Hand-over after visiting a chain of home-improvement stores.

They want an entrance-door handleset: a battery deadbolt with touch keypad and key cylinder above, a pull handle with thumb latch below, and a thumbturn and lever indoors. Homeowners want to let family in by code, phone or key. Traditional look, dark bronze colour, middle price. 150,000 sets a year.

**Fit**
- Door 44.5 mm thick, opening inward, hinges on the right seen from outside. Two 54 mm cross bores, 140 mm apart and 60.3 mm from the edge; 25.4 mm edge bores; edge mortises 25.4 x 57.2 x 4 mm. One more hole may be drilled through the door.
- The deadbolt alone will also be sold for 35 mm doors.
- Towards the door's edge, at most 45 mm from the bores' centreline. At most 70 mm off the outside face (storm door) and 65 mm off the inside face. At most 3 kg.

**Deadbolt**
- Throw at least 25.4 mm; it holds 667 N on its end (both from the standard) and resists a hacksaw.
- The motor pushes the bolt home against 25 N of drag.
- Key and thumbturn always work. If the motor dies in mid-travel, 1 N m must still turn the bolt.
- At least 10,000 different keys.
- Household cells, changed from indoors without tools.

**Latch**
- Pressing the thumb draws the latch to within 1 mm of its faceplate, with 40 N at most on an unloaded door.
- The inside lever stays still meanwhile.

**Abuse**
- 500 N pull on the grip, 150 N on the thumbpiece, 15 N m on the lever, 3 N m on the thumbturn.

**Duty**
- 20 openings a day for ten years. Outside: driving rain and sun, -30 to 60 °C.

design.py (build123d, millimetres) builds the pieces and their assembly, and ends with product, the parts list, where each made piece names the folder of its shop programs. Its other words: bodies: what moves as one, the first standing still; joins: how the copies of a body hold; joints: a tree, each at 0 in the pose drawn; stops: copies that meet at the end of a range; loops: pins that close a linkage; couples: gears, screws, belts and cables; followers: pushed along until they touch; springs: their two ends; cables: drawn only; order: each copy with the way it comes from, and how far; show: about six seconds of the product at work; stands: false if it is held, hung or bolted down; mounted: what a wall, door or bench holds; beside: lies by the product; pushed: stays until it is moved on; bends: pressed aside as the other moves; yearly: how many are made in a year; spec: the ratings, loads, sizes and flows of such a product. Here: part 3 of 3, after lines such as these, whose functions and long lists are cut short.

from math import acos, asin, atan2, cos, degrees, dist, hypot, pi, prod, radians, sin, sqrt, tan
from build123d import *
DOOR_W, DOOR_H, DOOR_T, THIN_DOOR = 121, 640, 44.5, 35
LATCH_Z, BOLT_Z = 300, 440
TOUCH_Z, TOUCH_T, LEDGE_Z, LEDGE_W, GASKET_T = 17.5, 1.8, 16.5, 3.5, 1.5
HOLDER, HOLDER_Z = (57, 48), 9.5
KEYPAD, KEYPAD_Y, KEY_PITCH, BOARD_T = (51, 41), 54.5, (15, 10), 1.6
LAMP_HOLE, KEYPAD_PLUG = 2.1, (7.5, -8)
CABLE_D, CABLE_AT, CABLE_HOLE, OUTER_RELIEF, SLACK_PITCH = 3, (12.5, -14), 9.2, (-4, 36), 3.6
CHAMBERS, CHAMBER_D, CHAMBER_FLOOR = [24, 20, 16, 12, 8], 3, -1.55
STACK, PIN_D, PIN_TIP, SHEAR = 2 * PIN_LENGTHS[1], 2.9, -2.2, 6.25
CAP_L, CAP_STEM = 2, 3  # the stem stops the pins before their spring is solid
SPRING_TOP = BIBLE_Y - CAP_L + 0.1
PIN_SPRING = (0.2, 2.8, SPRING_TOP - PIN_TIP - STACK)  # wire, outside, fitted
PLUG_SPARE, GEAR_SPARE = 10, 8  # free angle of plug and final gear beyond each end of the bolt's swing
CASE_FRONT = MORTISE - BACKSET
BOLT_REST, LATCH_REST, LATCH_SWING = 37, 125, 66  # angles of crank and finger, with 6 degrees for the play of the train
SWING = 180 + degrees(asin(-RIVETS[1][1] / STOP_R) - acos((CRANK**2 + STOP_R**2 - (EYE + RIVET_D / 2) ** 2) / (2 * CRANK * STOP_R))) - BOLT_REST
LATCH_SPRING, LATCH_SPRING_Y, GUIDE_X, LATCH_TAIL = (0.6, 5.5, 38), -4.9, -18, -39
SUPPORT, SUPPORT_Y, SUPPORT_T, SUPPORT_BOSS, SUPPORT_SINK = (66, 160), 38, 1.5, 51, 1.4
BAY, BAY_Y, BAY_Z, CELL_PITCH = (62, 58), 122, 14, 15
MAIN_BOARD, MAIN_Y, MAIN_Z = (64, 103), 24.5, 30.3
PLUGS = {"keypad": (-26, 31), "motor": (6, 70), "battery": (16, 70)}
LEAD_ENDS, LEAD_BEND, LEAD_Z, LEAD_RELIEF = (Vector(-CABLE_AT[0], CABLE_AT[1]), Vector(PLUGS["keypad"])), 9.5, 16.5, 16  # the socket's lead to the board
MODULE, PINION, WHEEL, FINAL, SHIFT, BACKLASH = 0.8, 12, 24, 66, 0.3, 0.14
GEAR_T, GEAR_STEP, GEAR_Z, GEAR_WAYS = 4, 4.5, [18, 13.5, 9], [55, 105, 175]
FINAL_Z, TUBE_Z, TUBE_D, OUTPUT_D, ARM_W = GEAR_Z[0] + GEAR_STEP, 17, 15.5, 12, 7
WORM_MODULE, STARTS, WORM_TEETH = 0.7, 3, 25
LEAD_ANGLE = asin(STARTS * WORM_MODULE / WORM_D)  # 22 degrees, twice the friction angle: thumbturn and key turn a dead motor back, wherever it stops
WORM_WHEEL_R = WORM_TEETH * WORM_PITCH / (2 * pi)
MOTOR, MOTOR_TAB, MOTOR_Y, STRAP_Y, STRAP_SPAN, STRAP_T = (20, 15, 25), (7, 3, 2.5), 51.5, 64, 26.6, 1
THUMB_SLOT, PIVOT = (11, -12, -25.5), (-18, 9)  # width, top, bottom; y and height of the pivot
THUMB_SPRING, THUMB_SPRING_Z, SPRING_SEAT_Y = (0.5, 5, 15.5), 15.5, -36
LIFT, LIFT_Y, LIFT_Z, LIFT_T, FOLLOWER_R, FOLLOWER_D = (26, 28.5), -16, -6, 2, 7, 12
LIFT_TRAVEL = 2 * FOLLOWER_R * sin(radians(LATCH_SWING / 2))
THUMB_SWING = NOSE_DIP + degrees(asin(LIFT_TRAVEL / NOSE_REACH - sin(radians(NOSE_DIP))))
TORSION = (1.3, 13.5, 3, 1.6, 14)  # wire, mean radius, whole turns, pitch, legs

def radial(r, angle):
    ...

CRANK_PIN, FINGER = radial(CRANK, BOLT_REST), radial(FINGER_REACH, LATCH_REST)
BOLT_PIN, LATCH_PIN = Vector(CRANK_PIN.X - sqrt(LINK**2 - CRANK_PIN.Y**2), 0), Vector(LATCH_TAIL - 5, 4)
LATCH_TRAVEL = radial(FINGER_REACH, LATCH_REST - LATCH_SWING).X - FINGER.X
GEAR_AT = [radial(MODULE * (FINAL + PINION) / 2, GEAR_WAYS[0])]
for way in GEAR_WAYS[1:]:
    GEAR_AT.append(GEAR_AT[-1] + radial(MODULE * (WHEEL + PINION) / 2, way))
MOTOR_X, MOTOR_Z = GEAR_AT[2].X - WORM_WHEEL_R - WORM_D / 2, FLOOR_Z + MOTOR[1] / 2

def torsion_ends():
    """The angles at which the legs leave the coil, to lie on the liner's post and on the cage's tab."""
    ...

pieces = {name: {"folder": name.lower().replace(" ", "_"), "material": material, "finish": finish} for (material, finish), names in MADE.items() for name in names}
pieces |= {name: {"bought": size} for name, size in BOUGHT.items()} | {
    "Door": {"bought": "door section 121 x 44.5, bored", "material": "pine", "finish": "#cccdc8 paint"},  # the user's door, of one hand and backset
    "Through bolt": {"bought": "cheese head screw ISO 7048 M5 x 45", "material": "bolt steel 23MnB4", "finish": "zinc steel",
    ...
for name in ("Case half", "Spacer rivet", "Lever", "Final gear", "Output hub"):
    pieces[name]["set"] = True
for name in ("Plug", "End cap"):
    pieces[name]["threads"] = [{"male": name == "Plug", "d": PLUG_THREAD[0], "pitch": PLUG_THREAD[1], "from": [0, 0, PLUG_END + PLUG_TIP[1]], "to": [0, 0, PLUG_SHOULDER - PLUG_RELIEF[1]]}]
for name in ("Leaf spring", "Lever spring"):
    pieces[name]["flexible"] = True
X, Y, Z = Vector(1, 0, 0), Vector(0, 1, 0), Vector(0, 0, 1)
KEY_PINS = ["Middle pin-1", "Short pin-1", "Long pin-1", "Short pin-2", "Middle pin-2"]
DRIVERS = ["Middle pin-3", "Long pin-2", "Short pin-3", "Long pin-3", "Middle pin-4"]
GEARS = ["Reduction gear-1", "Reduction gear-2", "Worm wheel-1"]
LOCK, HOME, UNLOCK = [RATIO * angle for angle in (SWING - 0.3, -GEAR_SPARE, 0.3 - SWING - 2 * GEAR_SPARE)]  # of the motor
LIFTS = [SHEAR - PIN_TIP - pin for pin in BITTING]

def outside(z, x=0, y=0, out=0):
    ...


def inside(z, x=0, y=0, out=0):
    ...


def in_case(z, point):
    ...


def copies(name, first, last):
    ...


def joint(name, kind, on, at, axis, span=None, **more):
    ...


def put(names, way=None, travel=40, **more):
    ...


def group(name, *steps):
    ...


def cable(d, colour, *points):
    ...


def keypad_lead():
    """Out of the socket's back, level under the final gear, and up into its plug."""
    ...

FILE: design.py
def with_slack(run):
    """One turn under the bolt's case; it pulls out, so that the chassis can be plugged in before it goes on."""
    loop = Helix(SLACK_PITCH, SLACK_PITCH, LEAD_BEND, in_case(BOLT_Z, (CABLE_AT[0] - LEAD_BEND, CABLE_AT[1] - SLACK_PITCH / 2)))
    *before, end = run["through"]
    return {**run, "through": [*before, *[["frame", loop @ (k / 12), loop % (k / 12)] for k in range(13)], end]}


def to_plug(name, x=0):
    return [inside(BOLT_Z, PLUGS[name][0] + x, PLUGS[name][1], MAIN_Z - below) for below in (7.5, 5, 0)]

def leg_tip(angle, way, z):
    return inside(LATCH_Z, *tuple(radial(TORSION[1], angle) + radial(TORSION[4], angle + way * 90))[:2], z)


product = {
    "name": "Touchscreen deadbolt and thumb-latch handleset",
    "yearly": 150000,
    "pieces": pieces,
    "stands": False,
    "mounted": ["Door-1"],
    "beside": ["Key-1", "Bolt strike-1", "Latch strike-1"],  # the strikes go on the frame, which is left out with their screws
    "bodies": {
        "frame": ["Door-1"],
        "motor": ["Motor shaft-1", "Worm-1"],
        **{f"gear {k + 1}": [name] for k, name in enumerate(GEARS)},
        "final gear": ["Final gear-1", "Magnet-1"],
        "thumbturn": ["Thumbturn-1", "Push-on ring-1", "Output hub-1", "Magnet-2", "Tailpiece-1", "Swivel-1", "Crank pin-1"],  # keyed by the tailpiece, with its play
        "bolt link": ["Link-1"],
        "bolt": ["Deadbolt-1", "Saw pin-1", "Wrist pin-1"],
        "thumb": ["Thumbpiece-1"],
        "lift": ["Lift plate-1"],
        "spindle": ["Follower-1", "Spindle-1", "Spindle spring-1", "Coupling-1", "Latch hub-1"],
        "latch": ["Latch bolt-1", "Retractor-1", "Wrist pin-2"],
        "lever": ["Lever-1", "Cage-1"],
        "plug": ["Plug-1", "Keyway guard-1", "End cap-1"],
        **{f"pin {k}": [name] for k, name in enumerate(KEY_PINS)},
        **{f"driver {k}": [name] for k, name in enumerate(DRIVERS)},
    },
    "joins": [
        *[[f"Chamber cap-{k}", "Cylinder shell-1", "press"] for k in range(1, 6)],
        *[[f"Gear pin-{k}", "Gear chassis-1", "press"] for k in (1, 2, 3)],
        ["Crank pin-1", "Swivel-1", "press"], ["Keypad socket-1", "Gear chassis-1", "press"], ["Battery cover-1", "Housing-1", "snap"],
        *[[f"Case half-{k}", f"Backing plate-{(k + 1) // 2}", "stake"] for k in (1, 2, 3, 4)],
        *[[f"Spacer rivet-{k}", f"Case half-{half}", "stake"] for k, halves in ((1, (1, 2)), (2, (1, 2)), (3, (3, 4))) for half in halves],
        ["Lever-1", "Cage-1", "stake"], ["Worm-1", "Motor shaft-1", "press"], ["Final gear-1", "Magnet-1", "stake"], ["Output hub-1", "Magnet-2", "stake"],
        ["Push-on ring-1", "Thumbturn-1", "clamp"], ["Bolt cap-1", "Foot washer-1", "press"], *[[f"Standoff-{k}", "Support plate-1", "press"] for k in (1, 2)],
        ["Keypad board-1", "Touch face-1", "glue"], ["Door gasket-1", "Escutcheon-1", "glue"],  # both with transfer tape
    ],
    "joints": [
        joint("motor", "hinge", "frame", inside(BOLT_Z, MOTOR_X, MOTOR_Y, MOTOR_Z), Z, [UNLOCK, LOCK]),
        *[joint(f"gear {k + 1}", "hinge", "frame", inside(BOLT_Z, at.X, at.Y, GEAR_Z[k]), Y * (-1) ** k) for k, at in enumerate(GEAR_AT)],
        joint("final gear", "hinge", "frame", inside(BOLT_Z, out=FINAL_Z), -Y),
        joint("thumbturn", "hinge", "frame", inside(BOLT_Z, out=FINAL_Z), -Y, [0, SWING], holds_by=["Leaf spring-1", "Swivel-1"]),
        joint("bolt link", "hinge", "thumbturn", in_case(BOLT_Z, tuple(CRANK_PIN)), Y),
        joint("bolt", "slide", "frame", in_case(BOLT_Z, tuple(BOLT_PIN)), -X),
        joint("thumb", "hinge", "frame", outside(LATCH_Z, 0, *PIVOT), X, [0, THUMB_SWING]),
        joint("lift", "slide", "frame", outside(LATCH_Z, 0, LIFT_Y, LIFT_Z), Z, [0, LIFT_TRAVEL]),
        joint("lever", "hinge", "frame", inside(LATCH_Z, out=6), Y, [0, LATCH_SWING]),
        joint("spindle", "hinge", "lever", inside(LATCH_Z, out=6), Y, [0, LATCH_SWING]),  # borne by case and chassis; the cage only pushes it, or the thumb runs it ahead
        joint("latch", "slide", "frame", in_case(LATCH_Z, (CASE_FRONT, 0)), X, [0, LATCH_TRAVEL]),
        joint("plug", "hinge", "frame", outside(BOLT_Z, out=15), -Y, [0, SWING + PLUG_SPARE], holds_by=["Long pin-2", "Plug-1"],  # the key lifts the pins and turns it as far either way, and its lug pushes the tailpiece
              after={"thumbturn": SWING} | {f"{part} {k}": lift + more for k, lift in enumerate(LIFTS) for part, more in (("driver", 0.06), ("pin", 0))}),
        *[joint(f"driver {k}", "slide", "frame", outside(BOLT_Z, out=z), Z, [0, SPRING_TOP - CAP_STEM - PIN_TIP - STACK]) for k, z in enumerate(CHAMBERS)],
        *[joint(f"pin {k}", "slide", "plug", outside(BOLT_Z, out=z), Z, [0, lift], after={f"driver {k}": lift + 0.06}) for k, (z, lift) in enumerate(zip(CHAMBERS, LIFTS))],
    ],
    "loops": [
        {"between": ["bolt link", "bolt"], "at": in_case(BOLT_Z, tuple(BOLT_PIN)), "axis": Y},
    ],
    "couples": [
        {"follows": "gear 3", "drive": "motor", "ratio": STARTS / WORM_TEETH, "between": ["Worm wheel-1", "Worm-1"], "starts": STARTS},
        *[{"follows": f"gear {k}", "drive": f"gear {k + 1}", "ratio": PINION / WHEEL, "between": GEARS[k - 1:k + 1]} for k in (2, 1)],
        {"follows": "final gear", "drive": "gear 1", "ratio": PINION / FINAL, "between": ["Final gear-1", "Reduction gear-1"]},
    ],
    "followers": [
        {"joint": "thumbturn", "between": ["Output hub-1", "Final gear-1"], "pushed": True},
        {"joint": "lift", "between": ["Lift plate-1", "Thumbpiece-1"], "toward": -1},
        {"joint": "spindle", "between": ["Follower-1", "Lift plate-1"], "toward": -1},
        {"joint": "latch", "between": ["Retractor-1", "Latch hub-1"], "toward": -1},
    ],
    "stops": [
        {"joint": "thumbturn", "at": 0, "between": ["Deadbolt-1", "Spacer rivet-2"]},
        {"joint": "thumbturn", "at": SWING, "between": ["Swivel-1", "Spacer rivet-2"]},
        *[{"joint": "thumb", "at": at, "between": ["Thumbpiece-1", "Upper plate-1"]} for at in (0, THUMB_SWING)],
        *[{"joint": "lever", "at": at, "between": ["Cage-1", "Rose liner-1"]} for at in (0, LATCH_SWING)],
    ],
    "bends": [["Leaf spring-1", "Swivel-1"]],
    "springs": [
        {"copy": "Latch spring-1", "from": ["frame", in_case(LATCH_Z, (GUIDE_X, LATCH_SPRING_Y))], "to": ["latch", in_case(LATCH_Z, (GUIDE_X - LATCH_SPRING[2], LATCH_SPRING_Y))]},
        {"copy": "Thumb spring-1", "from": ["frame", outside(LATCH_Z, 0, SPRING_SEAT_Y, THUMB_SPRING_Z)], "to": ["thumb", outside(LATCH_Z, 0, SPRING_SEAT_Y + THUMB_SPRING[2], THUMB_SPRING_Z)]},
        {"copy": "Lever spring-1", "from": ["frame", leg_tip(torsion_ends()[0], -1, 2.8)], "to": ["lever", leg_tip(torsion_ends()[1], 1, 7.6)]},
        *[{"copy": f"Pin spring-{k + 1}", "from": ["frame", outside(BOLT_Z, 0, SPRING_TOP, z)], "to": [f"driver {k}", outside(BOLT_Z, 0, SPRING_TOP - PIN_SPRING[2], z)]}
          for k, z in enumerate(CHAMBERS)],
    ],
    "cables": [
        with_slack(cable(CABLE_D, "black", *[outside(BOLT_Z, -KEYPAD_PLUG[0], KEYPAD_Y + KEYPAD_PLUG[1], z) for z in (TOUCH_Z - BOARD_T, HOLDER_Z)],
                         *[outside(BOLT_Z, *at) for at in (*[(OUTER_RELIEF[0], OUTER_RELIEF[1] + y, 7) for y in (4, 0, -4)], (5, 26, 7), (6.5, 14, 7), (12, 2, 7), (CABLE_AT[0], -10, 4), (*CABLE_AT, -5), (*CABLE_AT, -DOOR_T - SUPPORT_T))])),
        keypad_lead(),
        *[cable(1.2, colour, *[inside(BOLT_Z, MOTOR_X + k * MOTOR_TAB[0], MOTOR_Y + MOTOR[2] + y, MOTOR_Z + MOTOR_TAB[1] + z) for y, z in ((2, 0), (4, 2.5), (3, 6.5))],
                inside(BOLT_Z, 1, 74 + k, 20 - k), *to_plug("motor", k)) for k, colour in ((-1, "red"), (1, "black"))],
        *[cable(1.2, colour, *[inside(BOLT_Z, PLUGS["battery"][0] + k, y, BAY_Z + 4) for y in (BAY_Y - BAY[1] / 2, 84, 75)], *to_plug("battery", k)) for k, colour in ((1, "red"), (-1, "black"))],
    ],
    "spec": {
        "volts": 6,
        "work": [
            {"drive": "motor", "by": "motor", "out": "final gear", "travel": SWING, "newtons": 470, "rated": 7},
            {"drive": "thumbturn", "by": "finger", "out": "bolt", "travel": 25.4, "newtons": 20},
            {"drive": "thumb", "by": "finger", "out": "latch", "travel": 11, "newtons": 10},
            {"drive": "lever", "by": "hand", "out": "latch", "travel": 11, "newtons": 20},
        ],
        "loads": [{"on": "Grip-1", "newtons": 500, "way": -Y}, {"on": "Deadbolt-1", "newtons": 667, "way": X},
                  {"joint": "lever", "newton_metres": 15}, {"joint": "thumbturn", "newton_metres": 3}, {"joint": "thumb", "newtons": 150}],
    },
    "order": [
        group("crank", put("Deadbolt-1"), put("Saw pin-1", X), put("Link-1", X), put("Wrist pin-1", -Y), put("Swivel-1", -Z), put("Crank pin-1", -Y)),
        group("bolt", put("Case half-1"), put(copies("Spacer rivet", 1, 2), -Y), put("Leaf spring-1", -Y), put("@crank", -Y), put("Case half-2", -Y), put("Backing plate-1", -X)),
        group("slide", put("Latch bolt-1"), put("Retractor-1", X), put("Wrist pin-2", -Y), put("Latch spring-1", X), put("Spring guide-1", X)),
        group("latch", put("Case half-3"), put("Spacer rivet-3", -Y), put("Latch hub-1", -Y), put("@slide", -Y), put("Case half-4", -Y), put("Backing plate-2", -X)),
        group("cylinder", put("Cylinder shell-1"), put("Plug-1", -Y), put("Keyway guard-1", Y), put("Tailpiece-1", Y), put("End cap-1", Y, 90), put(KEY_PINS, Z), put(DRIVERS, Z),
              put(copies("Pin spring", 1, 5), Z), put(copies("Chamber cap", 1, 5), Z)),
        group("keypad", put("Escutcheon-1"), put("@cylinder", -Y, 120), put(copies("Cylinder screw", 1, 2), Y),
              put("Gasket-1", -Y), put("Touch face-1", -Y), put("Keypad board-1", Y),
              put("Keypad holder-1", Y), put(copies("Small screw", 1, 4), Y), put("Back plate-1", Y), put(copies("Screw", 1, 3), Y), put("Door gasket-1", Y), put("Bore spacer-1", Y, 90), put("Screw-4", Y)),
        group("support", put("Support plate-1"), put(copies("Standoff", 1, 2), -Y)),
        group("motor", put(["Motor-1", "Motor shaft-1"]), put("Worm-1", -Z)),
        group("final gear", put("Final gear-1"), put("Magnet-1", Y)),
        group("hub", put("Output hub-1"), put("Magnet-2", Y)),
        group("drive", put("Gear chassis-1"), put("Keypad socket-1", -Y), put("@motor", Y), put("Motor strap-1", Y), put(copies("Screw", 5, 6), Y),
              put(GEARS[2], Y, lead=2 * pi * WORM_WHEEL_R / tan(LEAD_ANGLE), at=inside(BOLT_Z, GEAR_AT[2].X, GEAR_AT[2].Y)), put(GEARS[1], Y), put(GEARS[0], Y),
              put(copies("Gear pin", 1, 3), Y), put("@final gear", Y), put("@hub", Y), put("Cell holder-1", Y), put("Main board-1", Y), put(copies("Screw", 7, 10), Y)),
        group("housing", put("Housing-1"), put("Thumbturn-1", Y), put("Push-on ring-1", -Y)),
        group("handle", put("Upper plate-1"), put("Grip-1", -Y), put("Grip bolt-1", Y), put("Thumbpiece-1", -Y),
              put("Pivot pin-1", path=[X * 13.2, Y * 30]), put("Thumb spring-1", Y), put("Foot plate-1", Y)),
        group("chassis", put("Handle chassis-1"), put("Follower-1", -Y), put("Lift plate-1", -Y)),
        group("handleset", put("@handle"), put("@chassis", Y), put(copies("Chassis screw", 1, 3), Y)),
        group("coupling", put("Coupling-1"), put("Spindle spring-1", -Y)),
        group("lever", put("Lever-1"), put("Rose-1", -Y), put("Rose liner-1", -Y), put("Lever spring-1", -Y), put("Cage-1", -Y)),
        put("Door-1"), put(["@bolt"], -X, 90), put(["@latch"], -X, 90), put(copies("Faceplate", 1, 2), -X), put(copies("Wood screw", 1, 4), -X),
        put("@keypad", -Y, 90), put("@support", Y, 50), put(copies("Through bolt", 1, 2), Y, 50), put("Wood screw-5", Y), put("@drive", Y, 50),
        put("@housing", Y, 50), put(copies("Housing screw", 1, 2), Y), put(copies("Cell", 1, 4), Y), put("Battery cover-1", Y),
        put("@handleset", -Y), put("Spindle-1", Y, 60), put("@coupling", Y), put("@lever", Y), put(copies("Rose screw", 1, 2), Y, 50),
        put("Foot washer-1", Y), put("Foot bolt-1", Y, 70), put("Bolt cap-1", Y), put(["Key-1", "Bolt strike-1", "Latch strike-1"], Z),
    ],
    "show": [
        {"light": True, "seconds": 0.5},
        {"move": {"motor": LOCK}, "seconds": 0.9},
        {"move": {"motor": HOME}, "seconds": 0.6},
        {"move": {"motor": UNLOCK}, "seconds": 0.9},
        {"move": {"motor": 0}, "seconds": 0.6},
        {"move": {"thumb": THUMB_SWING}, "seconds": 0.6},
        {"move": {"thumb": 0}, "seconds": 0.5},
        {"move": {"lever": LATCH_SWING}, "seconds": 0.6},
        {"move": {"lever": 0}, "seconds": 0.5},
    ],
}
